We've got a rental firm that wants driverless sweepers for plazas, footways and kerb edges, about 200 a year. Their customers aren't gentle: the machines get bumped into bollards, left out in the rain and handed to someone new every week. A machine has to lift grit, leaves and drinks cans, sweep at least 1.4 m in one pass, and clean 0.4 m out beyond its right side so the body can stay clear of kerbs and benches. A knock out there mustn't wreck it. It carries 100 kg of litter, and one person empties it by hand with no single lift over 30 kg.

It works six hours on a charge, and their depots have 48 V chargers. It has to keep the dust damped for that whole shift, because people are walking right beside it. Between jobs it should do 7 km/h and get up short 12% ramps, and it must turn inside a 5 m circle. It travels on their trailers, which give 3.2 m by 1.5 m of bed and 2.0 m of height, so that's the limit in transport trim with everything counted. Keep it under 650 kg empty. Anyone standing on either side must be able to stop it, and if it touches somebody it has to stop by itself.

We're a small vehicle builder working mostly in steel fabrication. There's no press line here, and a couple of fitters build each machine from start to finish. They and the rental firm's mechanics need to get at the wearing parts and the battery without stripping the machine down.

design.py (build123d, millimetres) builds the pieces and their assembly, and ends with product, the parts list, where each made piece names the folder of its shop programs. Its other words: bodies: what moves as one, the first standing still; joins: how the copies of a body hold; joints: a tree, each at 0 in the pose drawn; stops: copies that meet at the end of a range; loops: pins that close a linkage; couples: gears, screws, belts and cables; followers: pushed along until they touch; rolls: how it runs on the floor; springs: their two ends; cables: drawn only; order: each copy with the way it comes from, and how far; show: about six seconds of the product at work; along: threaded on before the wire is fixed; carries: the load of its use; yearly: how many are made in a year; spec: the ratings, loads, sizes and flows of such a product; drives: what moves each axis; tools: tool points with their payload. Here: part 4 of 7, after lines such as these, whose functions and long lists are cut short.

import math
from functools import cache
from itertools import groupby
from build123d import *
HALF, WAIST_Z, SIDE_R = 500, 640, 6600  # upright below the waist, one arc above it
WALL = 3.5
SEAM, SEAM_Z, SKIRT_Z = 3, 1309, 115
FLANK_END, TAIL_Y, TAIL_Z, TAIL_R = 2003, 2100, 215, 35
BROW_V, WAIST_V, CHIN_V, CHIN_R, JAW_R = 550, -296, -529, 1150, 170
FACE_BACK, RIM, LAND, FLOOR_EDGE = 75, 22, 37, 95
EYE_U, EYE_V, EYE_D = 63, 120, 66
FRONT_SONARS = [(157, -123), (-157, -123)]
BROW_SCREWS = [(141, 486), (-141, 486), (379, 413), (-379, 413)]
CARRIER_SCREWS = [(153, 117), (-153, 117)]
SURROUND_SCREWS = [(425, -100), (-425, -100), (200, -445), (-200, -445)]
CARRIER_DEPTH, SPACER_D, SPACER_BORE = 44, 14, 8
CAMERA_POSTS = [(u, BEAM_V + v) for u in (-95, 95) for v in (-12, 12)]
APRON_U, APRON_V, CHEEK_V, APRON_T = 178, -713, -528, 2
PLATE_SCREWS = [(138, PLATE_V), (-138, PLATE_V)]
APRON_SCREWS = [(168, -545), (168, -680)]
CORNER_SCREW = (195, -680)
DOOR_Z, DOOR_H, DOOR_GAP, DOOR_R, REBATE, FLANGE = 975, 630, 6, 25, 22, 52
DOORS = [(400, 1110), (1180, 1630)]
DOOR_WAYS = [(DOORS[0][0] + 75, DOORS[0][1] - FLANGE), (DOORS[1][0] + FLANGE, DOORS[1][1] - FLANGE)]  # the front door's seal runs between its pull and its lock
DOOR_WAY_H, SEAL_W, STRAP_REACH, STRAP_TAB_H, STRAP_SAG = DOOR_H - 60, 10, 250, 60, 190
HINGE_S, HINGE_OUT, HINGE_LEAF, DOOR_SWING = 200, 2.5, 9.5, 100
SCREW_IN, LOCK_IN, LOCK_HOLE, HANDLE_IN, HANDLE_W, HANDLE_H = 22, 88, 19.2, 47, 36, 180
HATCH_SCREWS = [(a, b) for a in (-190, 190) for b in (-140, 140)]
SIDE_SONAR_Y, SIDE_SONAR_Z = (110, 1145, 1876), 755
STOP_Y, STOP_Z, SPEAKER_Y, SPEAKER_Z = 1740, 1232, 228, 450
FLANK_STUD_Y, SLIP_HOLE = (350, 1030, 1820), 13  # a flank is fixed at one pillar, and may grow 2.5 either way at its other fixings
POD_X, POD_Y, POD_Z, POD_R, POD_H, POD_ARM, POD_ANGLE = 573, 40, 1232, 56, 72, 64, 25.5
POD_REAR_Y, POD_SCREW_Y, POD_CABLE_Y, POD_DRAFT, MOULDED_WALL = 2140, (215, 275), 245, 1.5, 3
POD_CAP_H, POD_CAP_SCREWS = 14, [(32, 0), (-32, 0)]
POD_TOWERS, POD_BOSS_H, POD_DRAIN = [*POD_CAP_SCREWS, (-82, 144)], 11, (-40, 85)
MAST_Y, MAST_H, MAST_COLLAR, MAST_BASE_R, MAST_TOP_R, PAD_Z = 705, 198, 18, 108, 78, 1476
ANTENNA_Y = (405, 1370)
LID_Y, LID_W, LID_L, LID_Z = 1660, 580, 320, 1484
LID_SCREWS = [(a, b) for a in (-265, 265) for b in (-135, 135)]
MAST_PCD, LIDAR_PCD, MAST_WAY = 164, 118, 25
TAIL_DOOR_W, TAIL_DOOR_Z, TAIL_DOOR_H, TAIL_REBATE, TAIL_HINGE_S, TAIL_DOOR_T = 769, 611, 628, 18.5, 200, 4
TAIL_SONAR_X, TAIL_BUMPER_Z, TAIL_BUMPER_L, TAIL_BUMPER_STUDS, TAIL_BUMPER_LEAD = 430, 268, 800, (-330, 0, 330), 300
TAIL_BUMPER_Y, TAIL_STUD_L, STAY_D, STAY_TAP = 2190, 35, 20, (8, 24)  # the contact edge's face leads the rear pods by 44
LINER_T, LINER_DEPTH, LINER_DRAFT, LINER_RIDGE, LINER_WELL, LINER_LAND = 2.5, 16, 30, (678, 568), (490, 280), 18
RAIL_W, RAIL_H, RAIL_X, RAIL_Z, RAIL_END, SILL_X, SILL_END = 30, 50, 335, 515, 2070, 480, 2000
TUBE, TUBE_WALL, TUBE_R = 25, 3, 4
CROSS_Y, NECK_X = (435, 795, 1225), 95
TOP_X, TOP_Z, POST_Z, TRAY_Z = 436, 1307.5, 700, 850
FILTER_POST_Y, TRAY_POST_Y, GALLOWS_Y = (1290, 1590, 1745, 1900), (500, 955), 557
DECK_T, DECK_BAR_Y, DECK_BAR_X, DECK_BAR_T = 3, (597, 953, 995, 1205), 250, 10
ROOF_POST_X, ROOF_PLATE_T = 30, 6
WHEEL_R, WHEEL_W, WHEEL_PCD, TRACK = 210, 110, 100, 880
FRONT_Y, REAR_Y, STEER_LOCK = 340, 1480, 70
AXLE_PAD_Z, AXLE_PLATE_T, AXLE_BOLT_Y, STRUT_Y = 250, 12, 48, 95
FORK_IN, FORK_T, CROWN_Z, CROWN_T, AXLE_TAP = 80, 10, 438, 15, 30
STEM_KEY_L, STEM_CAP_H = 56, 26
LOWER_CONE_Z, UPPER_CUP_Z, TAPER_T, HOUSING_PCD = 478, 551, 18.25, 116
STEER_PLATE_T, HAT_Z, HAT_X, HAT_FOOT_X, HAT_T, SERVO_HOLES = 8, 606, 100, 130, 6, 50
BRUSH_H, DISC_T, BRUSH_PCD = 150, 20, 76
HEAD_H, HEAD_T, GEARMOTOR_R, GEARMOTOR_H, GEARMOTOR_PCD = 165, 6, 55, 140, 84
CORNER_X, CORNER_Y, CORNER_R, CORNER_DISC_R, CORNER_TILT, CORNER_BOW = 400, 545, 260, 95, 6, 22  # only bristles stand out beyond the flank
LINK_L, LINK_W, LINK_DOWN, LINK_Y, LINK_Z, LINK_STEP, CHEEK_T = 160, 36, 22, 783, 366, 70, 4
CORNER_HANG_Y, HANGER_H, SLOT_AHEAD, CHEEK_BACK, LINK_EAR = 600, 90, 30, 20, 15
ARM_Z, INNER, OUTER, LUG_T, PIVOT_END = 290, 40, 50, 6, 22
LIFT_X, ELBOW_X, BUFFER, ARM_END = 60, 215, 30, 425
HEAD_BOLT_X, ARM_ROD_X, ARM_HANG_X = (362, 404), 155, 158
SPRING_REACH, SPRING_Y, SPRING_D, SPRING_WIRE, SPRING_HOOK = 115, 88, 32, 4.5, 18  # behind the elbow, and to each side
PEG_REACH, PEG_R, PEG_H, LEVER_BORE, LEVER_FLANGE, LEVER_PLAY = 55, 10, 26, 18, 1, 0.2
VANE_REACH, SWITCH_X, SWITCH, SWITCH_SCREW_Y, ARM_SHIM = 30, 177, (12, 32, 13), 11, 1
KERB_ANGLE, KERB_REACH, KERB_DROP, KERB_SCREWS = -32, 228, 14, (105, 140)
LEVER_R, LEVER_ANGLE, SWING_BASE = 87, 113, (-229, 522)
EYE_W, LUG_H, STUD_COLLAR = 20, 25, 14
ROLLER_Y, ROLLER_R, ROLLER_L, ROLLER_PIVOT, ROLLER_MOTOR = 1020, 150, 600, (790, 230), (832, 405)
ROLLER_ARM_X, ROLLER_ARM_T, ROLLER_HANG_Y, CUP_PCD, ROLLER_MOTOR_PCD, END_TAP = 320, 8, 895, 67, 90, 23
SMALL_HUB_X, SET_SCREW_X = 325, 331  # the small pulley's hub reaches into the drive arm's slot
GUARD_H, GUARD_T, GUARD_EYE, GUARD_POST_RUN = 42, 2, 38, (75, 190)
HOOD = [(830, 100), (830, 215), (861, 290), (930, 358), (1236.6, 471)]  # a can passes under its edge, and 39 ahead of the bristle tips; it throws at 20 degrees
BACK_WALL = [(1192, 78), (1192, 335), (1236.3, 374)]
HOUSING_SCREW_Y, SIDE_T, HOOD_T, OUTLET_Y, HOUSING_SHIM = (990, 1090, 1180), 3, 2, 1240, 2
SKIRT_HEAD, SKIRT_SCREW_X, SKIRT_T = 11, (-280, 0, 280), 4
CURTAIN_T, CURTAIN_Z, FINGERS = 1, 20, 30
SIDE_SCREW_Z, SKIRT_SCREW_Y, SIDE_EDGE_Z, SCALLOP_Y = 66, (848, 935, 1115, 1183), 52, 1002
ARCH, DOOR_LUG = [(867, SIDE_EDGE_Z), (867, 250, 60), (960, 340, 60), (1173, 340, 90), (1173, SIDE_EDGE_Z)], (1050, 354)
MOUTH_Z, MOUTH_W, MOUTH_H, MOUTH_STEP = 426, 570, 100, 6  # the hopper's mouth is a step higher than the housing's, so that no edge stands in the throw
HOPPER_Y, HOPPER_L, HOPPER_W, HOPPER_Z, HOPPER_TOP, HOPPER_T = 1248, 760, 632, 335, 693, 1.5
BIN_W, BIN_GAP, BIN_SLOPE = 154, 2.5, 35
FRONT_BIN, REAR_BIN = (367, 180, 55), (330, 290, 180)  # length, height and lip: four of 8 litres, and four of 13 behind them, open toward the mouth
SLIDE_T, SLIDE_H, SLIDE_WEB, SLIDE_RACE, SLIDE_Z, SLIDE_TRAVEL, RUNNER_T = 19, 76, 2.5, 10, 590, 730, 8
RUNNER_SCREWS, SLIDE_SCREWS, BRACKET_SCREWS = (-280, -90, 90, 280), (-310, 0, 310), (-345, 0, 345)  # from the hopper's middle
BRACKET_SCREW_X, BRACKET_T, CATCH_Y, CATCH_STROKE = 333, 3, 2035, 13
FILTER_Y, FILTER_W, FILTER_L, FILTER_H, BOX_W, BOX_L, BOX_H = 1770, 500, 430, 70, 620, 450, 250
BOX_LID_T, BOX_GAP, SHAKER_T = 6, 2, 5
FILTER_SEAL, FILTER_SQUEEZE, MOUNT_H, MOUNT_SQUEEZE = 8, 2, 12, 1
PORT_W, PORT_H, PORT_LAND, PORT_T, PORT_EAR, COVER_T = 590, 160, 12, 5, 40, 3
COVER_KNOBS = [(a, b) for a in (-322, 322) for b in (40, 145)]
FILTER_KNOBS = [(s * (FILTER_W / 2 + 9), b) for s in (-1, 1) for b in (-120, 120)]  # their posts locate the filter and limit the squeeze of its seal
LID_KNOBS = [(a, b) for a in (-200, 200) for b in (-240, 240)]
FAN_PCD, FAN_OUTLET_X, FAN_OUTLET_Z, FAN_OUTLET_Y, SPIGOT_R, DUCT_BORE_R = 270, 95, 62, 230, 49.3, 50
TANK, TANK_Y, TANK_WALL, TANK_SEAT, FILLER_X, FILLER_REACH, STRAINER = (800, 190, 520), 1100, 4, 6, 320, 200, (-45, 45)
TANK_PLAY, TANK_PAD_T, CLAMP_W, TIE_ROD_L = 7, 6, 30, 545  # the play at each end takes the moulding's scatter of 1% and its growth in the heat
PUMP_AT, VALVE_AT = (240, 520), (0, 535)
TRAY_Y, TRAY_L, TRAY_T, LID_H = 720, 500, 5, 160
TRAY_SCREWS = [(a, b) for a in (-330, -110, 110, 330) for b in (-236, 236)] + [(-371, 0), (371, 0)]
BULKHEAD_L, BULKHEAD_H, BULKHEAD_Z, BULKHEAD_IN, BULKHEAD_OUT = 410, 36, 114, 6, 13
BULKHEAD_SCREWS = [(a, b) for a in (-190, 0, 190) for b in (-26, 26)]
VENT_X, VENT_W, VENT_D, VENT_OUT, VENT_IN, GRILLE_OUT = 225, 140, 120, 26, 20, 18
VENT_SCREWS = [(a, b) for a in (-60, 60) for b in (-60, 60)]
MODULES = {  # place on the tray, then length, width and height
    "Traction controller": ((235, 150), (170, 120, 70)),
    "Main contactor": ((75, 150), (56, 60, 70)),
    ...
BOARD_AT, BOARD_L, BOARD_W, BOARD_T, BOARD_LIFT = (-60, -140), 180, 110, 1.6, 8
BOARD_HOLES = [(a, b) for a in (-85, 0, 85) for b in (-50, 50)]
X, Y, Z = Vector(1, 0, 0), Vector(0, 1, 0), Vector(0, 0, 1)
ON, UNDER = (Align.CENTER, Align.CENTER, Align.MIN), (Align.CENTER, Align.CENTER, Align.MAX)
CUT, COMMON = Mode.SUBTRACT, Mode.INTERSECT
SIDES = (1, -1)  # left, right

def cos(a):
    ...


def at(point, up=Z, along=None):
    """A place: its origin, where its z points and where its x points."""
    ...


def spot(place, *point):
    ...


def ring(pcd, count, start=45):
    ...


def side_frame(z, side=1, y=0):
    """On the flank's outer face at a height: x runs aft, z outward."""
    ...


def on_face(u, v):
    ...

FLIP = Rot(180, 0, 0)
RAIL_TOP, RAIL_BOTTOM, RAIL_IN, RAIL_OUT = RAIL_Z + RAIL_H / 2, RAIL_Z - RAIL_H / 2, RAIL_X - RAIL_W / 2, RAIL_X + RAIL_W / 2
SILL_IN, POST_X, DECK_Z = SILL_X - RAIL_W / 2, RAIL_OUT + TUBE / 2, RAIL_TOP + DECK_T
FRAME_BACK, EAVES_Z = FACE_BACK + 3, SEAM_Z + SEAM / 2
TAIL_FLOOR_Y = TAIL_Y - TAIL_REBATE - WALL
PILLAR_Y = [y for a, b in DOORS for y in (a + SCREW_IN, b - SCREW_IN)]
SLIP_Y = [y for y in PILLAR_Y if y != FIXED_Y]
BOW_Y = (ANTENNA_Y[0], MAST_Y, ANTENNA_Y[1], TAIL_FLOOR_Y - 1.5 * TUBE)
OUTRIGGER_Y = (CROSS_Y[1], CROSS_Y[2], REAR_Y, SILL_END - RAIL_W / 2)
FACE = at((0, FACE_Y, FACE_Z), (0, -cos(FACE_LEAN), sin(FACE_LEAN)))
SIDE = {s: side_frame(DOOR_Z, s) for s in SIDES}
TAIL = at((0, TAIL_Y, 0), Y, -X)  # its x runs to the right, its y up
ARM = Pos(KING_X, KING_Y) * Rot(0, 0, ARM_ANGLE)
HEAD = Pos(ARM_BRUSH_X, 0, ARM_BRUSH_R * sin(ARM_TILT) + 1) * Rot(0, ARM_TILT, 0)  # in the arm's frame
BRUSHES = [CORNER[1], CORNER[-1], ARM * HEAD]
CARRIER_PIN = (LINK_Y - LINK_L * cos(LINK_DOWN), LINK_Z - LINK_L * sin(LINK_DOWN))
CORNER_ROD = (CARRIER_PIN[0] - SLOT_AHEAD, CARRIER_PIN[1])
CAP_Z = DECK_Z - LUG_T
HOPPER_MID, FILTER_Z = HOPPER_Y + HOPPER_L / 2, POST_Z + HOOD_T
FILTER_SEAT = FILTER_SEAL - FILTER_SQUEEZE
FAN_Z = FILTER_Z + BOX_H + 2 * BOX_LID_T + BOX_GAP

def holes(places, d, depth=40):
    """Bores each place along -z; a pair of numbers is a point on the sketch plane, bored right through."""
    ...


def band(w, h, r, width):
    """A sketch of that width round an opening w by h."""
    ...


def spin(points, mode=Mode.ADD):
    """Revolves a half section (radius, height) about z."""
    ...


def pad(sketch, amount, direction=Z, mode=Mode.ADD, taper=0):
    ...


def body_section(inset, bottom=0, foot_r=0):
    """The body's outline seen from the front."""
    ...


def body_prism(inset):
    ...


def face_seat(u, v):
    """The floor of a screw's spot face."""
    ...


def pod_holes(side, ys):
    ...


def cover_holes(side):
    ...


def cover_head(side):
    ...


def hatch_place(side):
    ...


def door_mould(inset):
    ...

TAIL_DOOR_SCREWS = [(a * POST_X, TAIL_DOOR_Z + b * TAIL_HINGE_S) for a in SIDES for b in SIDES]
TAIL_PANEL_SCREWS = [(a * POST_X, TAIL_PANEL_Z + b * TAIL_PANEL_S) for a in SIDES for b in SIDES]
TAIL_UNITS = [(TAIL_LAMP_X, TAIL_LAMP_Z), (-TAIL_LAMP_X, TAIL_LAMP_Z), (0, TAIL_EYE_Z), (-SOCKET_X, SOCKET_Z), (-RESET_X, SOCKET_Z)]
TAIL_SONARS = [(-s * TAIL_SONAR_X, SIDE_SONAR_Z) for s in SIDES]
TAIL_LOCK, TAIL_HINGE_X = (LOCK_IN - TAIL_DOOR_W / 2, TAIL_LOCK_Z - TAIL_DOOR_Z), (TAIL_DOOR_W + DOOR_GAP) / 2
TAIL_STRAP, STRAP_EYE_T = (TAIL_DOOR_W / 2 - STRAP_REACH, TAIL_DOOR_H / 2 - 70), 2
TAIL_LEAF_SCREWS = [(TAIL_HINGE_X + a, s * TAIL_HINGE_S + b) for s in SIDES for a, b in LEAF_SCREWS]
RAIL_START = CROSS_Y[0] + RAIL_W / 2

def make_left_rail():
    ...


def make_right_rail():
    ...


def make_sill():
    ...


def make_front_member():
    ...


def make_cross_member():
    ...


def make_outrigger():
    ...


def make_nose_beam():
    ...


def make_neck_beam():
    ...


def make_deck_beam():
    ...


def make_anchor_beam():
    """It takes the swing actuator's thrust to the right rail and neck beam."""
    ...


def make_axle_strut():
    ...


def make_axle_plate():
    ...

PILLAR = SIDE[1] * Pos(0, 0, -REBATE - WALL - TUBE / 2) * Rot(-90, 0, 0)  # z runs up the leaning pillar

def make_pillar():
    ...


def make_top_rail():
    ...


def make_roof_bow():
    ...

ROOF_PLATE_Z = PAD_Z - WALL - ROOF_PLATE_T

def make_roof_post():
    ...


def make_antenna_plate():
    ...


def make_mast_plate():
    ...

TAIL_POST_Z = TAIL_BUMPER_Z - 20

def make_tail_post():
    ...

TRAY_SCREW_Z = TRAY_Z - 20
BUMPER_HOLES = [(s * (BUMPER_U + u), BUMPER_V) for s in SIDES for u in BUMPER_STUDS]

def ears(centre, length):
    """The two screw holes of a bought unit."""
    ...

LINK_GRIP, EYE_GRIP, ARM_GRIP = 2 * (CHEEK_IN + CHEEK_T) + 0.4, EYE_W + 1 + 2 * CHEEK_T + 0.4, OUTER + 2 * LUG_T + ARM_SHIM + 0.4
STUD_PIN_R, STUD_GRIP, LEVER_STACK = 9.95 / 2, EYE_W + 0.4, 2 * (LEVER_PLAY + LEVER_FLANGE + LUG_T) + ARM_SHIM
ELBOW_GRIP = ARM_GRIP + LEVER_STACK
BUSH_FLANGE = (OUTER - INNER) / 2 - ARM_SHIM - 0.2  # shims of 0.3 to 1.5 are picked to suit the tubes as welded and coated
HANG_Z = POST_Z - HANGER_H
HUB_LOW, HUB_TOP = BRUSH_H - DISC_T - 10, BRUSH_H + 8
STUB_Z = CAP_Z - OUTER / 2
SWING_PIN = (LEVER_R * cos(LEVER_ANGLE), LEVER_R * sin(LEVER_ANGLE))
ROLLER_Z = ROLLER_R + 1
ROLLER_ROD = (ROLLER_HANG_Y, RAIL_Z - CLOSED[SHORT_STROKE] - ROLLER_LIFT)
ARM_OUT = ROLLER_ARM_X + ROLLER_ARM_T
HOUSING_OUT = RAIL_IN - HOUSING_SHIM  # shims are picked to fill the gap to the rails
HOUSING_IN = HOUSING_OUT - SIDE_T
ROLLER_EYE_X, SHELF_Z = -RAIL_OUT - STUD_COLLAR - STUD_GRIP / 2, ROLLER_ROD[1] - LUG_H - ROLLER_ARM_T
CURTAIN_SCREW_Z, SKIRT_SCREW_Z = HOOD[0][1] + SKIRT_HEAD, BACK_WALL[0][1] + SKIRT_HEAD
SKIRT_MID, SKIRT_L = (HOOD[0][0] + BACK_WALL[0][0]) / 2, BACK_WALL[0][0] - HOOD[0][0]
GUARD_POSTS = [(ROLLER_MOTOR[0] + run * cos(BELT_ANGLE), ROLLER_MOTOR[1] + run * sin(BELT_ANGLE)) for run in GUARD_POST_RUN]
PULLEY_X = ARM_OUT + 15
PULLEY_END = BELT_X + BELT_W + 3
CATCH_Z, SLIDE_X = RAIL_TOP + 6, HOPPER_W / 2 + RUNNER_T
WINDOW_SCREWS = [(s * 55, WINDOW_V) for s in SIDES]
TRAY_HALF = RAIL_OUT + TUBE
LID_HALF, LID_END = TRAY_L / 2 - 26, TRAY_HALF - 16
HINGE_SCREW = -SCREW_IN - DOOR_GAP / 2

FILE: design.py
@cache
def make_slide_rail():
    outward = (Align.MIN, Align.CENTER, Align.CENTER)
    with BuildPart() as p:
        Box(12, SLIDE_TRAVEL + 20, 46, align=outward)
        with Locations((5, -SLIDE_TRAVEL / 2, 0)):
            Box(SLIDE_T - SLIDE_WEB - 5.1, 20, SLIDE_H - 2 * SLIDE_RACE - 0.2, align=outward)  # it meets the channel's ends
        with Locations((SLIDE_WEB, 0, 0)):
            Box(SLIDE_T, HOPPER_L, 46 - 2 * SLIDE_WEB, align=outward, mode=CUT)
        holes([at((SLIDE_WEB, y, 0), X) for y in RUNNER_SCREWS], 6.6, SLIDE_WEB)
    return p.part


@cache
def make_strap_eye():
    with BuildPart() as p:
        with BuildSketch():
            RectangleRounded(60, 30, 5)
        extrude(amount=STRAP_EYE_T)
        with Locations(at((0, 0, 7.5), Y)):
            Torus(5, 1.5)
    return p.part


# ---------------------------------------------------------------- Bought: sealing profiles, drawn solid and as fitted

def door_seal(k):
    with BuildPart() as p:
        pad(Pos(0, 0, -REBATE) * band(DOOR_WAYS[k][1] - DOOR_WAYS[k][0] + 2, DOOR_WAY_H + 6, DOOR_R, SEAL_W), REBATE)
        add(door_mould(WALL - 0.5), mode=COMMON)
    return p.part


@cache
def make_front_door_seal():
    return door_seal(0)


@cache
def make_rear_door_seal():
    return door_seal(1)

@cache
def make_tail_seal():
    """A T: its web fills the seam, and its foot lies under roof and tail."""
    with BuildPart() as p:
        for outer, inner, start, width, foot in ((0.5, WALL, FLANK_END, SEAM, TAIL_Z + 60), (WALL, WALL + 3, FLANK_END - 15, 30, EAVES_Z)):
            strip = (body_section(outer) - body_section(inner)).split(Plane((0, foot, 0), z_dir=Y))
            pad(Plane.XZ.offset(-start) * strip, width, Y)
    return p.part


@cache
def make_brow_seal():
    """It fills the joint behind the surround."""
    with BuildPart() as p:
        add(body_prism(0.5))
        add(body_prism(WALL + 2), mode=CUT)
        with Locations(FACE * Pos(0, WAIST_V, -FACE_BACK)):
            Box(2 * HALF, 2 * HALF, 1, align=(Align.CENTER, Align.MIN, Align.MAX), mode=COMMON)
    return p.part


@cache
def make_hopper_seal():
    """Its lip wipes the hopper's rim, and the fan's suction draws it shut."""
    with BuildPart() as p:
        pad(band(HOPPER_W + 10, HOPPER_L - 13, 1, 12), 2, -Z)
        pad(band(HOPPER_W + 20, HOPPER_L - 3, 6, 2), POST_Z - HOPPER_TOP + 0.5, -Z)
    return p.part


@cache
def make_outlet_gasket():
    """Free, it is 10 high; the hopper squeezes it by a fifth, with about 50 N."""
    with BuildPart() as p:
        pad(band(MOUTH_W, MOUTH_H, 12, SEAL_W), HOPPER_Y - OUTLET_Y + 0.7)
    return p.part


# ---------------------------------------------------------------- Bought: bearings and fasteners

def sleeve(bore, outside, width):
    with BuildPart() as p:
        Cylinder(outside / 2, width, align=ON)
        Cylinder(bore / 2, width, align=ON, mode=CUT)
    return p.part


@cache
def make_bearing_outer():
    return sleeve(33.7, 52, 15)


@cache
def make_bearing_inner():
    return sleeve(25, 33.6, 15)


TAPER_ROLLER_BEARING_BORE = 35  # bore
TAPER_ROLLER_BEARING_OD = 72  # outside diameter
TAPER_ROLLER_BEARING_T = 18.25  # width in all, back to back
TAPER_ROLLER_BEARING_B = 17  # width of the inner ring
TAPER_ROLLER_BEARING_CW = 15  # width of the outer ring
TAPER_ROLLER_BEARING_RI = 1.5  # inner ring: corner radius at the back, smallest
TAPER_ROLLER_BEARING_RO = 1.5  # outer ring: corner radius at the back, smallest
TAPER_ROLLER_BEARING_ROLLER = 8.7  # roller diameter, middle
TAPER_ROLLER_BEARING_N = 17  # rollers
TAPER_ROLLER_BEARING_ANGLE = 13.856  # outer raceway from the axis
TAPER_ROLLER_BEARING_LEAN = 11.931  # roller axis from the shaft's axis
TAPER_ROLLER_BEARING_APEX = -117.359  # height where the cones meet
TAPER_ROLLER_BEARING_S = 129.395  # from there to the roller's middle


def make_taper_roller_bearing_outer_ring():
    slope = math.tan(math.radians(TAPER_ROLLER_BEARING_ANGLE))
    with BuildPart() as ring:
        Cylinder(TAPER_ROLLER_BEARING_OD / 2, TAPER_ROLLER_BEARING_CW, align=(Align.CENTER, Align.CENTER, Align.MIN))
        fillet(ring.edges().filter_by(GeomType.CIRCLE).sort_by(Axis.Z)[0], TAPER_ROLLER_BEARING_RO)
        Cone(0.04 - TAPER_ROLLER_BEARING_APEX * slope, 0.04 + (TAPER_ROLLER_BEARING_CW - TAPER_ROLLER_BEARING_APEX) * slope, TAPER_ROLLER_BEARING_CW, align=(Align.CENTER, Align.CENTER, Align.MIN), mode=Mode.SUBTRACT)
    return ring.part


def make_taper_roller_bearing_inner_ring():
    half = math.radians(TAPER_ROLLER_BEARING_ANGLE - TAPER_ROLLER_BEARING_LEAN)  # the roller's own taper
    slope = math.tan(math.radians(TAPER_ROLLER_BEARING_LEAN) - half)
    long = 0.68 * TAPER_ROLLER_BEARING_B
    low, high = TAPER_ROLLER_BEARING_T - 0.87 * TAPER_ROLLER_BEARING_B, TAPER_ROLLER_BEARING_T - 0.19 * TAPER_ROLLER_BEARING_B  # the raceway lies between two ribs
    r_low, r_high = (low - TAPER_ROLLER_BEARING_APEX) * slope + 0.05, (high - TAPER_ROLLER_BEARING_APEX) * slope + 0.05
    cage = (TAPER_ROLLER_BEARING_BORE + TAPER_ROLLER_BEARING_OD) / 4 + 0.2 * TAPER_ROLLER_BEARING_ROLLER
    flare = 0.41 * TAPER_ROLLER_BEARING_B * math.tan(math.radians(TAPER_ROLLER_BEARING_LEAN))
    with BuildPart() as ring:
        with Locations((0, 0, (low + high) / 2)):
            Cone(cage - flare, cage + flare, 0.82 * TAPER_ROLLER_BEARING_B)
            Cone(cage - flare - 0.12 * TAPER_ROLLER_BEARING_ROLLER, cage + flare - 0.12 * TAPER_ROLLER_BEARING_ROLLER, 0.82 * TAPER_ROLLER_BEARING_B, mode=Mode.SUBTRACT)
        with Locations(*[Rot(0, 0, 360 * k / TAPER_ROLLER_BEARING_N) * Pos(0, 0, TAPER_ROLLER_BEARING_APEX) * Rot(0, TAPER_ROLLER_BEARING_LEAN, 0) * Pos(0, 0, TAPER_ROLLER_BEARING_S) for k in range(TAPER_ROLLER_BEARING_N)]):
            Cone((TAPER_ROLLER_BEARING_S - long / 2) * math.tan(half), (TAPER_ROLLER_BEARING_S + long / 2) * math.tan(half), long)
        with BuildSketch(Plane.XZ):
            Polygon((TAPER_ROLLER_BEARING_BORE / 2, TAPER_ROLLER_BEARING_T - TAPER_ROLLER_BEARING_B), (r_low + 0.12 * TAPER_ROLLER_BEARING_ROLLER, TAPER_ROLLER_BEARING_T - TAPER_ROLLER_BEARING_B), (r_low + 0.12 * TAPER_ROLLER_BEARING_ROLLER, low), (r_low, low), (r_high, high),
                    (r_high + 0.35 * TAPER_ROLLER_BEARING_ROLLER, high), (r_high + 0.35 * TAPER_ROLLER_BEARING_ROLLER, TAPER_ROLLER_BEARING_T), (TAPER_ROLLER_BEARING_BORE / 2, TAPER_ROLLER_BEARING_T), align=None)
        revolve(axis=Axis.Z)
        fillet(ring.edges().filter_by(GeomType.CIRCLE).group_by(Axis.Z)[-1].sort_by(SortBy.RADIUS)[0], TAPER_ROLLER_BEARING_RI)
    return ring.part


@cache
def make_stem_seal():
    with BuildPart() as p:
        spin([(22.5, 0), (36, 0), (36, 8), (33, 8), (33, 2), (25, 2), (25, 6), (22.5, 6)])
    return p.part


@cache
def make_cap_seal():
    with BuildPart() as p:
        spin([(16, 7), (23.5, 7), (23.5, 0), (21, 0), (21, 5), (18, 5), (18, 1), (16, 1)])
    return p.part


@cache
def make_stem_nut():
    with BuildPart() as p:
        spin([(17.5, 0), (22, 0), (26, 2), (26, 8), (17.5, 8)])
        with PolarLocations(26, 4):
            Box(4, 5, 20, mode=CUT)
    return p.part


def flanged_bush(bore, outside, length, flange, t):
    with BuildPart() as p:
        spin([(bore / 2, t - length), (outside / 2, t - length), (outside / 2, 0), (flange / 2, 0), (flange / 2, t), (bore / 2, t)])
    return p.part


@cache
def make_link_bush():
    return flanged_bush(10, 12, 7, 18, 1)


@cache
def make_pivot_bush():
    return flanged_bush(20, 23, 11.5, 30, 1.5)


@cache
def make_lever_bush():
    return flanged_bush(16, LEVER_BORE, LUG_T, 24, LEVER_FLANGE)


def key(w, h, length):
    """DIN 6885 A; it lies along z with its seat at x = 0."""
    with BuildPart() as p:
        with BuildSketch(Plane((0, 0, 0), x_dir=Z, z_dir=X)):
            SlotOverall(length, w)
        extrude(amount=h)
    return p.part


@cache
def make_stem_key():
    return key(8, 7, STEM_KEY_L)


@cache
def make_pulley_key():
    return key(6, 6, 20)


def hexagon(flats, height, mode=Mode.ADD, z=0):
    pad(Pos(0, 0, z) * Face(Wire.make_polygon(ring(flats / cos(30), 6, 0))), height, mode=mode)


def shank(d, length, top=0):
    return [(0, -length), (d / 2 - 0.6, -length), (d / 2, 0.6 - length), (d / 2, top)]


@cache
def button_screw(d, length):
    head, height, socket = {3: (5.7, 1.65, 2), 5: (9.5, 2.75, 3), 6: (10.5, 3.3, 4), 8: (14, 4.4, 5)}[d]
    with BuildPart() as p:
        spin([*shank(d, length), (head / 2, 0), (head / 2, 0.15 * height), (0.4 * head, 0.65 * height), (0.27 * head, height), (0, height)])
        hexagon(socket, height, CUT, 0.4 * height)
    return p.part


@cache
def make_pod_screw():
    with BuildPart() as p:
        spin([(0, -16), (0.35, -16), (1.75, -13.2), (1.75, 0), (3.3, 0), (3.3, 1.7), (2.25, 2.9), (0, 2.9)])
        hexagon(2.5, 2, CUT, 1.3)
    return p.part


@cache
def hex_bolt(d, length):
    flats, height = {8: (13, 5.3), 10: (16, 6.4), 12: (18, 7.5)}[d]
    with BuildPart() as p:
        spin([*shank(d, length), (0, 0)])
        hexagon(flats, height)
    return p.part


@cache
def threaded_rod(d, length):
    with BuildPart() as p:
        spin([*shank(d, length), (0, 0)])
    return p.part


@cache
def nut(d):
    flats, height = {6: (10, 7), 8: (13, 9.2), 20: (30, 10)}[d]
    with BuildPart() as p:
        hexagon(flats, height if d > 8 else 0.74 * height)
        Cylinder(0.45 * flats, height, align=ON)
        holes([(0, 0)], d)
    return p.part


@cache
def e_clip(groove):
    outside, t = {8: (16, 1), 12: (23, 1.3)}[groove]
    with BuildPart() as p:
        with BuildSketch():
            Circle(outside / 2)
            Circle(groove / 2, mode=CUT)
            Polygon((0, 0), (-outside, 0.9 * outside), (-outside, -0.9 * outside), align=None, mode=CUT)
        extrude(amount=t)
    return p.part


@cache
def make_star_knob():
    with BuildPart() as p:
        spin([*shank(6, 16), (6, 0), (6, 10), (16, 12), (16, 20, 2), (0, 20)])
        with PolarLocations(19, 7):
            Cylinder(5.5, 20, align=ON, mode=CUT)
    return p.part


@cache
def make_rivet_nut():
    with BuildPart() as p:
        spin([(3, -14), (4.5, -14), (4.5, 0), (6.5, 0), (6.5, 0.6), (3.1, 0.6), (3.1, -7), (3, -7)])
    return p.part


LARGE_WASHER_HOLE = 6.4  # hole
LARGE_WASHER_D = 18  # outer diameter
LARGE_WASHER_T = 1.6  # thickness


def make_large_washer_washer():
    with BuildPart() as washer:
        Cylinder(LARGE_WASHER_D / 2, LARGE_WASHER_T, align=(Align.CENTER, Align.CENTER, Align.MIN))
        fillet(washer.edges().filter_by(GeomType.CIRCLE).sort_by(Axis.Z)[-1], 0.2 * LARGE_WASHER_T)  # the punch rolls one edge over
        Hole(LARGE_WASHER_HOLE / 2)
    return washer.part


@cache
def make_clinch_stud():
    with BuildPart() as p:
        spin([(0, 0), (3, 0), (3, 15.4), (2.4, 16), (0, 16)])
    return p.part


def grommet(bore, hole, grip):
    with BuildPart() as p:
        spin([(bore / 2, 2), (bore / 2, -grip - 2), (hole / 2 - 0.5, -grip - 2), (hole / 2 + 0.8, -grip - 0.5), (hole / 2 + 0.8, -grip), (hole / 2, -grip), (hole / 2, 0), (hole / 2 + 2, 0), (hole / 2 + 2, 2)])
    return p.part


@cache
def make_bonding_stud():
    with BuildPart() as p:
        spin([*shank(6, 42), (15, 0), (15, 1.5), (0, 1.5)])
    return p.part


@cache
def make_board_standoff():
    with BuildPart() as p:
        hexagon(5.5, BOARD_LIFT)
        Cylinder(1.5, 5, align=UNDER)
        holes([Pos(0, 0, BOARD_LIFT)], 3, 6)
    return p.part


# ---------------------------------------------------------------- Places

def hung(base, tip, pin_axis):
    """An actuator's body and rod between two pins."""
    up = (Vector(tip) - Vector(base)).normalized()
    return [at(p, up, pin_axis.cross(up)) for p in (base, tip)]


def upright(x, y, z):
    """A plate that stands along the machine: its x runs aft, its y up."""
    return at((x, y, z), X, Y)


def along_arm(x, y, z):
    """A plate that stands along the arm: its x runs outward, its y up."""
    return ARM * at((x, y, z), -Y, X)


def on_panel(u, v, depth):
    return FACE * Pos(u, v, -depth)


def under_dome(u, v, depth):
    return on_panel(u, v, depth) * Rot(0, 0, math.degrees(math.atan2(v, u)))


LUG_GAP = EYE_W / 2 + 0.5 + CHEEK_T / 2
TURN = Rot(0, 0, 180)
STEER = Pos(0, FRONT_Y)
FRONT_WHEEL = at((0, FRONT_Y, WHEEL_R), X)
WHEELS = [FRONT_WHEEL, *[at((s * TRACK / 2, REAR_Y, WHEEL_R), s * X) for s in SIDES]]
CORNER_ACTUATORS = {s: hung((s * CORNER_X, CORNER_HANG_Y, HANG_Z), (s * CORNER_X, *CORNER_ROD), -X) for s in SIDES}
ARM_ACTUATOR = [ARM * q for q in hung((ARM_HANG_X, 0, CAP_Z - LUG_H), (ARM_ROD_X, 0, ARM_Z + INNER / 2 + LUG_H), -Y)]
SWING_Z = DECK_Z + STUD_COLLAR + STUD_GRIP / 2
SWING_ACTUATOR = hung((*SWING_BASE, SWING_Z), spot(ARM, *SWING_PIN, SWING_Z), -Z)
ROLLER_ACTUATOR = hung((ROLLER_EYE_X, ROLLER_HANG_Y, RAIL_Z), (ROLLER_EYE_X, *ROLLER_ROD), X)
LINKS = [Pos(s * CORNER_X, LINK_Y, LINK_Z - drop) * Rot(0, 0, -90) * Rot(0, LINK_DOWN, 0) for s in SIDES for drop in (0, LINK_STEP)]
KERB = ARM * HEAD * Pos(0, 0, HEAD_H + HEAD_T) * Rot(0, 0, KERB_ANGLE)
KERB_STUD = KERB * Pos(KERB_REACH, 0, -KERB_DROP) * FLIP
ELBOW = ARM * Pos(ELBOW_X, 0, ARM_Z)
SCISSORS = ELBOW * Pos(0, 0, -OUTER / 2 - LUG_T - LEVER_STACK / 2)
BUFFER_LEVERS = [SCISSORS * turn * Pos(0, 0, (ARM_SHIM + LUG_T) / 2) for turn in (Pos(), FLIP)]
SPRING_ENDS = [spot(q, -SPRING_REACH, SPRING_Y, 0) for q in BUFFER_LEVERS]
ANCHOR_STUD, SHORT_STUDS = Pos(*SWING_BASE, DECK_Z), [at((-RAIL_OUT, ROLLER_HANG_Y, RAIL_Z), -X), KERB_STUD]
SHEAR_STUD, ARM_SWITCH = ARM * Pos(*SWING_PIN, DECK_Z), ARM * Pos(SWITCH_X, 0, ARM_Z + INNER / 2)
ROLLER = {s: at((s * ROLLER_L / 2, ROLLER_Y, ROLLER_Z), s * X, Y) for s in SIDES}
ROLLER_SEAT = {s: at((s * ARM_OUT, ROLLER_Y, ROLLER_Z), s * X, s * Y) for s in SIDES}
MOTOR_SEAT = at((ROLLER_ARM_X, *ROLLER_MOTOR), X, Y)
CROSS_SKIRTS = [at((0, HOOD[0][0] - HOOD_T / 2, CURTAIN_SCREW_Z), -Y, X), at((0, BACK_WALL[0][0] + HOOD_T / 2, SKIRT_SCREW_Z), Y, -X)]
CROSS_STRIPS = [q * Pos(0, 0, t) for q, t in zip(CROSS_SKIRTS, (CURTAIN_T, SKIRT_T))]
SIDE_SKIRTS = [upright(x, SKIRT_MID, SIDE_SCREW_Z) for x in (HOUSING_OUT, -HOUSING_OUT - SKIRT_T)]
SLIDES = [Pos(s * SLIDE_X, HOPPER_MID, SLIDE_Z) * Rot(0, 90 - 90 * s, 0) for s in SIDES]
REAR_BIN_Y = HOPPER_Y + HOPPER_L - HOPPER_T - BIN_GAP - REAR_BIN[0]
FRONT_BINS, REAR_BINS = [[Pos((k - 1.5) * (BIN_W + BIN_GAP), y, HOPPER_Z + HOPPER_T) for k in range(4)] for y in (REAR_BIN_Y - BIN_GAP - FRONT_BIN[0], REAR_BIN_Y)]
FILTER = Pos(0, FILTER_Y, FILTER_Z)
SHAKER = FILTER * Pos(0, 0, FILTER_SEAT + FILTER_H + SHAKER_T)
SHAKER_MOUNTS = [SHAKER * Pos(*q) for q in FILTER_KNOBS]
PORT = FILTER * at((0, BOX_L / 2, 0), Y, -X)
FILTER_COVER = PORT * Pos(0, 0, PORT_T + BOX_GAP)
FAN = Pos(0, FILTER_Y, FAN_Z)
DUCT = FAN * at((FAN_OUTLET_X + SPIGOT_R - DUCT_BORE_R + 0.1, FAN_OUTLET_Y - 30, FAN_OUTLET_Z), Y, -Z) * TURN  # its screw draws it against the spigot
TANK_AT = Pos(0, TANK_Y, DECK_Z)
TANK_OUTLET, TANK_LEVEL = [TANK_AT * at((s * TANK[0] / 2, *STRAINER), s * X) for s in SIDES]
TRAY = Pos(0, TRAY_Y, TRAY_Z + TRAY_T)
BOARD, BOX_LID = TRAY * Pos(*BOARD_AT, BOARD_LIFT), TRAY * Pos(0, 0, LID_H + TRAY_T + BOX_GAP)
BULKHEADS = [TRAY * at((s * LID_END, 0, BULKHEAD_Z), s * X) for s in SIDES]
BOX_FANS, BOX_GRILLES = [[TRAY * at((s * VENT_X, end * LID_HALF, LID_H / 2), end * Y) for s in SIDES] for end in (-1, 1)]
ROOF_LID_Z = LID_Z + 0.6 + LARGE_WASHER_T
MAST = Pos(0, MAST_Y, PAD_Z)
LIDAR = MAST * Pos(0, 0, MAST_H)
PODS = {"front left": Pos(POD_X, POD_Y, POD_Z), "rear right": Pos(-POD_X, POD_REAR_Y, POD_Z) * TURN,
        "front right": Pos(-POD_X, POD_Y, POD_Z), "rear left": Pos(POD_X, POD_REAR_Y, POD_Z) * TURN}
STOPS = [side_frame(STOP_Z, s, STOP_Y) for s in SIDES]
SONARS = [FACE * on_face(*q) for q in FRONT_SONARS] + [side_frame(SIDE_SONAR_Z, s, y) for s in SIDES for y in SIDE_SONAR_Y]
REAR_SONARS, TAIL_BUMPER = [TAIL * Pos(*q) for q in TAIL_SONARS], TAIL * Pos(0, TAIL_BUMPER_Z, TAIL_BUMPER_Y - TAIL_Y)
TAIL_SEATS = [TAIL * Pos(*q, -TAIL_REBATE) for q in TAIL_UNITS]
TAIL_DOOR = TAIL * Pos(0, TAIL_DOOR_Z, REBATE + HINGE_OUT - TAIL_REBATE - HINGE_LEAF)
DOOR_NAMES = ["left front door", "right front door", "left rear door", "right rear door", "tail door"]
HINGES = [[SIDE[s] * Pos(b + DOOR_GAP / 2, k * HINGE_S, HINGE_OUT) for k in SIDES] for a, b in DOORS for s in SIDES]
HINGES.append([TAIL_DOOR * Pos(TAIL_HINGE_X, k * TAIL_HINGE_S, HINGE_LEAF) for k in SIDES])
LOCKS = [SIDE[s] * Pos(a + LOCK_IN, 0) for a, b in DOORS for s in SIDES] + [TAIL_DOOR * Pos(*TAIL_LOCK, TAIL_DOOR_T)]
STRAP_Z = TOP_Z - TUBE / 2 - STRAP_TAB_H
STRAP_TABS = [at((s * TOP_X, b - STRAP_REACH, STRAP_Z), Y, X) for a, b in DOORS for s in SIDES] + [PORT * at((TAIL_STRAP[0], PORT_H + 2 * PORT_LAND + 5, PORT_T + STRAP_TAB_H), -Y, X)]
STRAP_EYES = [side_frame(STRAP_Z - 15, s, b - STRAP_REACH) * Pos(0, 0, -WALL) * FLIP for a, b in DOORS for s in SIDES] + [TAIL_DOOR * Pos(*TAIL_STRAP, LINER_T + STRAP_EYE_T - LINER_DEPTH) * FLIP]
HAND = {1: "left", -1: "right"}

# Fasteners, pins and bushes, by the job that each does
FITTED = {}


def fit(job, kind, places):
    FITTED.setdefault(kind, []).extend((job, place) for place in places)


def fitted(kind, shape):
    return [place * shape for job, place in FITTED[kind]]


def pinned(job, kind, middle, grip, clip, shim=0):
    """A headed pin through a fork, head toward the place's z, and its clip."""
    head = middle * Pos(0, 0, (grip - shim) / 2 - 0.2) * FLIP
    fit(job, kind, [head])
    if shim:
        fit(job, "Arm shim", [head * Pos(0, 0, grip - shim - 0.4)])
    fit(job, clip, [head * Pos(0, 0, grip + 0.02)])


def washered(job, kind, places):
    fit(job, "Panel washer", places)
    fit(job, kind, [place * Pos(0, 0, LARGE_WASHER_T) for place in places])


def end_screwed(job, end):
    fit(job, "End washer", [end])
    fit(job, "Bolt M8x20", [end * Pos(0, 0, 4)])


fit("transaxle", "Bolt M12x25", [Pos(a * RAIL_X, REAR_Y + b * AXLE_BOLT_Y, AXLE_PAD_Z - 12) * FLIP for a in SIDES for b in SIDES])
for job, wheel in zip(("front wheel", "left wheel", "right wheel"), WHEELS):
    fit(job, "Bolt M12x20", [wheel * Pos(*q, 11) for q in ring(WHEEL_PCD, 4)])
fit("front axle", "Bolt M12x30", [at((s * (FORK_IN + FORK_T), FRONT_Y, WHEEL_R), s * X) for s in SIDES])
fit("steering housing", "Bolt M10x20", [STEER * Pos(*q, RAIL_TOP + STEER_PLATE_T) for q in ring(HOUSING_PCD, 4)])
fit("bridge", "Bolt M8x16", [STEER * Pos(a * HAT_FOOT_X, b * 45, RAIL_TOP + STEER_PLATE_T + HAT_T) for a in SIDES for b in SIDES])
fit("servo", "Bolt M8x30", [STEER * Pos(a * SERVO_HOLES, b * SERVO_HOLES, HAT_Z + HAT_T + 10) for a in SIDES for b in SIDES])
fit("servo", "Nut M8", [STEER * Pos(a * SERVO_HOLES, b * SERVO_HOLES, HAT_Z) * FLIP for a in SIDES for b in SIDES])

for job, head in zip(("left", "right", "arm"), BRUSHES):
    fit(f"{job} gearmotor", "Screw M6x16", [head * Pos(*q, HEAD_H) * FLIP for q in ring(GEARMOTOR_PCD, 4)])
    fit(f"{job} disc", "Bolt M8x30", [head * Pos(*q, BRUSH_H - DISC_T) * FLIP for q in ring(BRUSH_PCD, 3, 60)])
    end_screwed(f"{job} hub", head * Pos(0, 0, HUB_LOW) * FLIP)
for job, link in zip(("left upper link", "left lower link", "right upper link", "right lower link"), LINKS):
    fit(job, "Link bush", [link * at((x, s * LINK_W / 2, 0), s * Y) for x in (0, LINK_L) for s in SIDES])
for s in SIDES:
    pinned(f"{HAND[s]} hanger", "Eye pin", at((s * CORNER_X, CORNER_HANG_Y, HANG_Z), s * X, -Y), EYE_GRIP, "Clip 8")
    pinned(f"{HAND[s]} float", "Link pin", at((s * CORNER_X, *CORNER_ROD), s * X, Z), LINK_GRIP, "Clip 8")
    fit(f"{HAND[s]} spacers", "Eye spacer", [at((s * CORNER_X + k * (EYE_W / 2 + 0.15), *CORNER_ROD), k * X) for k in SIDES])
    for drop in (0, LINK_STEP):
        pinned(f"{HAND[s]} links", "Link pin", at((s * CORNER_X, LINK_Y, LINK_Z - drop), s * X, -Y), LINK_GRIP, "Clip 8")
        pinned(f"{HAND[s]} carrier", "Link pin", at((s * CORNER_X, CARRIER_PIN[0], CARRIER_PIN[1] - drop), s * X, Y), LINK_GRIP, "Clip 8")

for job, pin_job, pivot, kind, grip in (("stub", "kingpin", ARM * at((0, 0, STUB_Z), Z, -X), "Arm pin", ARM_GRIP), ("inner arm", "lift pin", ARM * at((LIFT_X, 0, ARM_Z), Y, -Z), "Arm pin", ARM_GRIP),
                                        ("inner arm", "elbow pin", ELBOW, "Elbow pin", ELBOW_GRIP)):
    fit(job, "Arm bush", [pivot * turn * Pos(0, 0, INNER / 2) for turn in (Pos(), FLIP)])
    fit(f"{pin_job} shims", "Arm shim", [pivot * turn * Pos(0, 0, INNER / 2 + BUSH_FLANGE) for turn in (Pos(), FLIP)])
    pinned(pin_job, kind, pivot * Pos(0, 0, (ARM_GRIP - grip) / 2), grip, "Clip 12", ARM_SHIM)
for job, lever in zip(("upper lever", "lower lever"), BUFFER_LEVERS):
    fit(job, "Lever bush", [lever * Pos(0, 0, LUG_T / 2)])
fit("lever shim", "Arm shim", [SCISSORS * Pos(0, 0, -ARM_SHIM / 2)])
pinned("arm hanger", "Eye pin", ARM * at((ARM_HANG_X, 0, CAP_Z - LUG_H), Y, X), EYE_GRIP, "Clip 8")
pinned("arm float", "Eye pin", ARM * at((ARM_ROD_X, 0, ARM_Z + INNER / 2 + LUG_H), Y, X), EYE_GRIP, "Clip 8")
for job, place in zip(("swing base", "roller base", "kerb roller", "swing rod"), [ANCHOR_STUD, *SHORT_STUDS, SHEAR_STUD]):
    fit(job, "Clip 8", [place * Pos(0, 0, STUD_COLLAR + STUD_GRIP + 0.02)])
fit("shear stud", "Nut M8", [SHEAR_STUD * Pos(0, 0, -LUG_T) * FLIP])
fit("arm switch", "Screw M3x6", [ARM_SWITCH * Pos(0, s * SWITCH_SCREW_Y, 2) for s in SIDES])
pinned("roller float", "Eye pin", at((ROLLER_EYE_X, *ROLLER_ROD), -X, Y), EYE_GRIP, "Clip 8")
fit("head", "Bolt M8x70", [ARM * at((x, OUTER / 2 + CHEEK_T, ARM_Z), Y) for x in HEAD_BOLT_X])
fit("head", "Nut M8", [ARM * at((x, -OUTER / 2 - CHEEK_T, ARM_Z), -Y) for x in HEAD_BOLT_X])
fit("kerb bracket", "Screw M6x12", [KERB * Pos(r, 0, 4) for r in KERB_SCREWS])

fit("housing bushes", "Pivot bush", [at((s * HOUSING_OUT, *ROLLER_PIVOT), s * X) for s in SIDES])
fit("housing", "Screw M6x16", [at((s * (RAIL_IN + TUBE_WALL), y, RAIL_Z), s * X) for s in SIDES for y in HOUSING_SCREW_Y])
fit("housing", "Nut M6", [at((s * HOUSING_IN, y, RAIL_Z), -s * X) for s in SIDES for y in HOUSING_SCREW_Y])
fit("housing shims", "Housing shim", [at((s * HOUSING_OUT, y, RAIL_Z), s * X) for s in SIDES for y in HOUSING_SCREW_Y])
fit("roller door", "Screw M6x12", [at((-HOUSING_OUT - SIDE_T, *DOOR_LUG), -X)])
fit("belt guard", "Screw M6x12", [at((ARM_OUT + GUARD_H + GUARD_T, *q), X) for q in GUARD_POSTS])
fit("roller motor", "Screw M6x20", [MOTOR_SEAT * Pos(*q, ROLLER_ARM_T) for q in ring(ROLLER_MOTOR_PCD, 4)])
for s in SIDES:
    end_screwed("roller arms", at((s * ARM_OUT, *ROLLER_PIVOT), s * X))
    fit("bearing cups", "Screw M6x25", [ROLLER_SEAT[s] * Pos(*q, 18) for q in ring(CUP_PCD, 3, 90)])
end_screwed("roller ends", at((PULLEY_END, ROLLER_Y, ROLLER_Z), X))
end_screwed("roller ends", at((-PULLEY_X, ROLLER_Y, ROLLER_Z), -X))
fit("small pulley", "Set screw M5x8", [at((SET_SCREW_X, ROLLER_MOTOR[0] + 13, ROLLER_MOTOR[1]), Y)])
fit("cross skirts", "Screw M6x16", [q * Pos(x, 0, 2) for q in CROSS_STRIPS for x in SKIRT_SCREW_X])
fit("cross skirts", "Nut M6", [q * Pos(x, 0, -HOOD_T) * FLIP for q in CROSS_SKIRTS for x in SKIRT_SCREW_X])
fit("side skirts", "Screw M6x12", [at((s * (HOUSING_OUT + SKIRT_T + 2), y, SIDE_SCREW_Z), s * X) for s in SIDES for y in SKIRT_SCREW_Y])

fit("slide brackets", "Screw M6x10", [Pos(s * BRACKET_SCREW_X, HOPPER_MID + y, RAIL_TOP + BRACKET_T) for s in SIDES for y in BRACKET_SCREWS])
fit("runners", "Screw M6x10", [q * at((SLIDE_WEB, y, 0), X) for q in SLIDES for y in RUNNER_SCREWS])
fit("slides", "Screw M6x10", [q * at((SLIDE_T + BRACKET_T, y, 0), X) for q in SLIDES for y in SLIDE_SCREWS])
fit("shaker", "Screw M5x8", [SHAKER * Pos(*q, 3) for q in ears((0, 0), 90)])
fit("filter", "End washer", [q * Pos(0, 0, MOUNT_H - MOUNT_SQUEEZE) for q in SHAKER_MOUNTS])
fit("filter", "Star knob", [q * Pos(0, 0, MOUNT_H - MOUNT_SQUEEZE + 4) for q in SHAKER_MOUNTS])
fit("filter cover", "Star knob", [FILTER_COVER * Pos(*q, COVER_T) for q in COVER_KNOBS])
fit("filter lid", "Star knob", [FAN * Pos(*q) for q in LID_KNOBS])
fit("fan", "Screw M6x12", [FAN * Pos(*q, 4) for q in ring(FAN_PCD + 80, 4, 0)])
fit("duct", "Screw M5x8", [DUCT * at((0, 53, 15), Y)])
fit("battery", "Bolt M8x16", [Pos(s * DECK_BAR_X, y, DECK_Z + DECK_BAR_T + 8) for s in SIDES for y in DECK_BAR_Y[:2]])
fit("tank rods", "Tie rod", [Pos(s * DECK_BAR_X, y, DECK_Z + 0.5 + TIE_ROD_L) for s in SIDES for y in DECK_BAR_Y[2:]])
fit("tank", "Nut M8", [Pos(s * DECK_BAR_X, y, DECK_Z + TANK[2] - TANK_SEAT + TANK_PAD_T + LUG_T) for s in SIDES for y in DECK_BAR_Y[2:]])

fit("water", "Screw M5x8", [Pos(*q, DECK_Z + 3) for q in ears(PUMP_AT, 110) + ears(VALVE_AT, 40)])
fit("modules", "Screw M5x8", [TRAY * Pos(*q, 3) for centre, size in MODULES.values() for q in ears(centre, size[0])])
fit("standoffs", "Board standoff", [TRAY * Pos(*BOARD_AT) * Pos(*q) for q in BOARD_HOLES])
fit("board", "Screw M3x6", [BOARD * Pos(*q, BOARD_T) for q in BOARD_HOLES])
fit("tray", "Screw M6x12", [at((s * (TRAY_HALF + TRAY_T), y, TRAY_SCREW_Z), s * X) for s in SIDES for y in TRAY_POST_Y])
fit("bulkheads", "Screw M5x8", [q * Pos(*screw, -2) * FLIP for q in BULKHEADS for screw in BULKHEAD_SCREWS])
fit("vents", "Screw M5x8", [q * Pos(*screw, -2) * FLIP for q in BOX_FANS + BOX_GRILLES for screw in VENT_SCREWS])
fit("lid", "Screw M5x12", [BOX_LID * Pos(*q, COVER_T) for q in TRAY_SCREWS])
washered("camera posts", "Screw M6x16", [on_panel(*q, CARRIER_DEPTH) for q in CAMERA_POSTS])

washered("surround", "Screw M6x16", [on_panel(*q, FACE_BACK - WALL) for q in SURROUND_SCREWS])
fit("face", "Screw M6x50", [FACE * face_seat(*q) for q in BROW_SCREWS])
fit("carrier", "Screw M6x50", [FACE * face_seat(*q) for q in CARRIER_SCREWS])
fit("cameras", "Panel nut", [on_panel(s * EYE_U, EYE_V, CARRIER_DEPTH + 3) * FLIP for s in SIDES])
fit("cameras", "Screw M5x12", [on_panel(*q, CARRIER_DEPTH + 3) * FLIP for q in WINDOW_SCREWS])
fit("apron", "Screw M6x12", [on_panel(*q, FACE_BACK - APRON_T) for q in APRON_SCREWS + [CORNER_SCREW]] + [on_panel(*q, FACE_BACK - APRON_T - 2) for q in PLATE_SCREWS])
fit("bumpers", "Nut M6", [on_panel(*q, FRAME_BACK) * FLIP for q in BUMPER_HOLES])
fit("tail units", "Panel nut", [q * Pos(0, 0, -WALL) * FLIP for q in TAIL_SEATS])
fit("bumper beam", "Screw M8x20", [TAIL_BUMPER * Pos(s * POST_X, 0, TUBE_WALL - TUBE) for s in SIDES])
fit("tail bumper", "Nut M6", [TAIL_BUMPER * Pos(x, 0, -TUBE) * FLIP for x in TAIL_BUMPER_STUDS])
washered("tail", "Screw M6x16", [TAIL * Pos(*q, -TAIL_REBATE) for q in TAIL_DOOR_SCREWS[2:] + TAIL_PANEL_SCREWS])
for s in SIDES:
    inside = Pos(0, 0, -WALL) * FLIP
    fit(f"{HAND[s]} pods", "Screw M6x20", [q * inside * Pos(0, 0, 2) for q in pod_holes(s, POD_SCREW_Y)])
    fit(f"{HAND[s]} pod nuts", "Nut M6", [q * Pos(0, 0, MOULDED_WALL) for q in pod_holes(s, POD_SCREW_Y)])
    fit(f"{HAND[s]} pod nuts", "Panel nut", [pod * Pos(0, 0, MOULDED_WALL) for name, pod in PODS.items() if HAND[s] in name])
    fit(f"{HAND[s]} cover studs", "Clinch stud", [q * Pos(0, 0, 2) * FLIP for q in cover_holes(s)])
    fit(f"{HAND[s]} cover", "White screw M6x16", [cover_head(s) * Pos(0, 0, 2.1)])
    washered(f"{HAND[s]} cover", "Nut M6", [q * inside for q in [*cover_holes(s), cover_head(s)]])
    fit(f"{HAND[s]} rivet nuts", "Rivet nut", [hatch_place(s) * Pos(*q) for q in HATCH_SCREWS])
    fit(f"{HAND[s]} studs", "Bonding stud", [at((s * (HALF - WALL - 1.5), y, RAIL_Z), s * X) for y in FLANK_STUD_Y])
    washered("flank nuts", "Nut M6", [at((s * SILL_IN, y, RAIL_Z), -s * X) for y in FLANK_STUD_Y])
    fit("flank sleeves", "Panel sleeve", [SIDE[s] * Pos(y, k * HINGE_S, -REBATE - WALL) for y in SLIP_Y for k in SIDES])
    washered("flanks", "Screw M6x16", [SIDE[s] * Pos(a + SCREW_IN, k * HINGE_S, -REBATE) for a, b in DOORS for k in SIDES])
    fit("hatches", "White screw M6x16", [hatch_place(s) * Pos(*q, 2.6) for q in HATCH_SCREWS])
for name, hinges in zip(DOOR_NAMES, HINGES):
    fit(f"{name} hinges", "Screw M6x12", [q * Pos(HINGE_SCREW, 0, 2 - REBATE - HINGE_OUT) for q in hinges])
fit("tail door leaves", "Screw M5x12", [TAIL_DOOR * Pos(*q, TAIL_DOOR_T) for q in TAIL_LEAF_SCREWS])
fit("pod lids", "Pod screw", [pod * Pos(hand * x, y, POD_H + MOULDED_WALL * ((x, y) in POD_CAP_SCREWS)) for pod, hand in zip(PODS.values(), (1, 1, -1, -1)) for x, y in POD_TOWERS])
fit("roof rivet nuts", "Rivet nut", [Pos(a, LID_Y + b, LID_Z) for a, b in LID_SCREWS])
fit("roof washers", "Panel washer", [Pos(a, LID_Y + b, LID_Z + 0.6) for a, b in LID_SCREWS])
fit("hatches", "Screw M6x20", [Pos(a, LID_Y + b, ROOF_LID_Z + 2) for a, b in LID_SCREWS])
fit("mast", "Screw M6x16", [MAST * Pos(*q, 5) for q in ring(MAST_PCD, 4)])
fit("lidar", "Screw M6x16", [LIDAR * Pos(*q, 4) for q in ring(LIDAR_PCD, 3, 90)])

if __name__ == "__main__":
    assembly = Compound(children=[
        Location((-SILL_IN, CROSS_Y[0], RAIL_Z)) * make_front_member(),  # Front member-1
        Location((RAIL_X, RAIL_START, RAIL_Z)) * make_left_rail(),  # Left rail-1
        Location((-RAIL_X, RAIL_START, RAIL_Z)) * make_right_rail(),  # Right rail-1
        *[Pos(s * SILL_X, 0, RAIL_Z) * make_sill() for s in SIDES],  # Sill
        *[Pos(-RAIL_IN, y, RAIL_Z) * make_cross_member() for y in CROSS_Y[1:]],  # Cross member
        *[Pos(x, y, RAIL_Z) * make_outrigger() for x in (RAIL_OUT, -SILL_IN) for y in OUTRIGGER_Y],  # Outrigger
        *[Pos(s * NECK_X, 0, RAIL_Z) * make_nose_beam() for s in SIDES],  # Nose beam
        *[Pos(s * NECK_X, RAIL_START, RAIL_Z) * make_neck_beam() for s in SIDES],  # Neck beam
        *[Pos(s * NECK_X, CROSS_Y[1] + RAIL_W / 2, RAIL_Z) * make_deck_beam() for s in SIDES],  # Deck beam
        Location((-RAIL_IN, SWING_BASE[1], RAIL_Z)) * make_anchor_beam(),  # Anchor beam-1
        *[Pos(a * RAIL_X, REAR_Y + b * STRUT_Y, AXLE_PAD_Z + AXLE_PLATE_T) * make_axle_strut() for a in SIDES for b in SIDES],  # Axle strut
        *[Pos(s * RAIL_X, REAR_Y, AXLE_PAD_Z) * make_axle_plate() for s in SIDES],  # Axle plate
        *[Pos(0, y) * turn * PILLAR * make_pillar() for turn in (Pos(), TURN) for y in PILLAR_Y],  # Pillar
        *[Pos(s * TOP_X, 0, TOP_Z) * make_top_rail() for s in SIDES],  # Top rail
        *[Pos(TUBE / 2 - TOP_X, y, TOP_Z) * make_roof_bow() for y in BOW_Y],  # Roof bow
        *[Pos(s * ROOF_POST_X, y, TOP_Z + TUBE / 2) * make_roof_post() for y in BOW_Y[:3] for s in SIDES],  # Roof post
        *[Pos(0, y, ROOF_PLATE_Z) * make_antenna_plate() for y in ANTENNA_Y],  # Antenna plate
        Location((0, MAST_Y, ROOF_PLATE_Z)) * make_mast_plate(),  # Mast plate-1
        *[Pos(s * POST_X, TAIL_FLOOR_Y - TUBE / 2, TAIL_POST_Z) * make_tail_post() for s in SIDES],  # Tail post
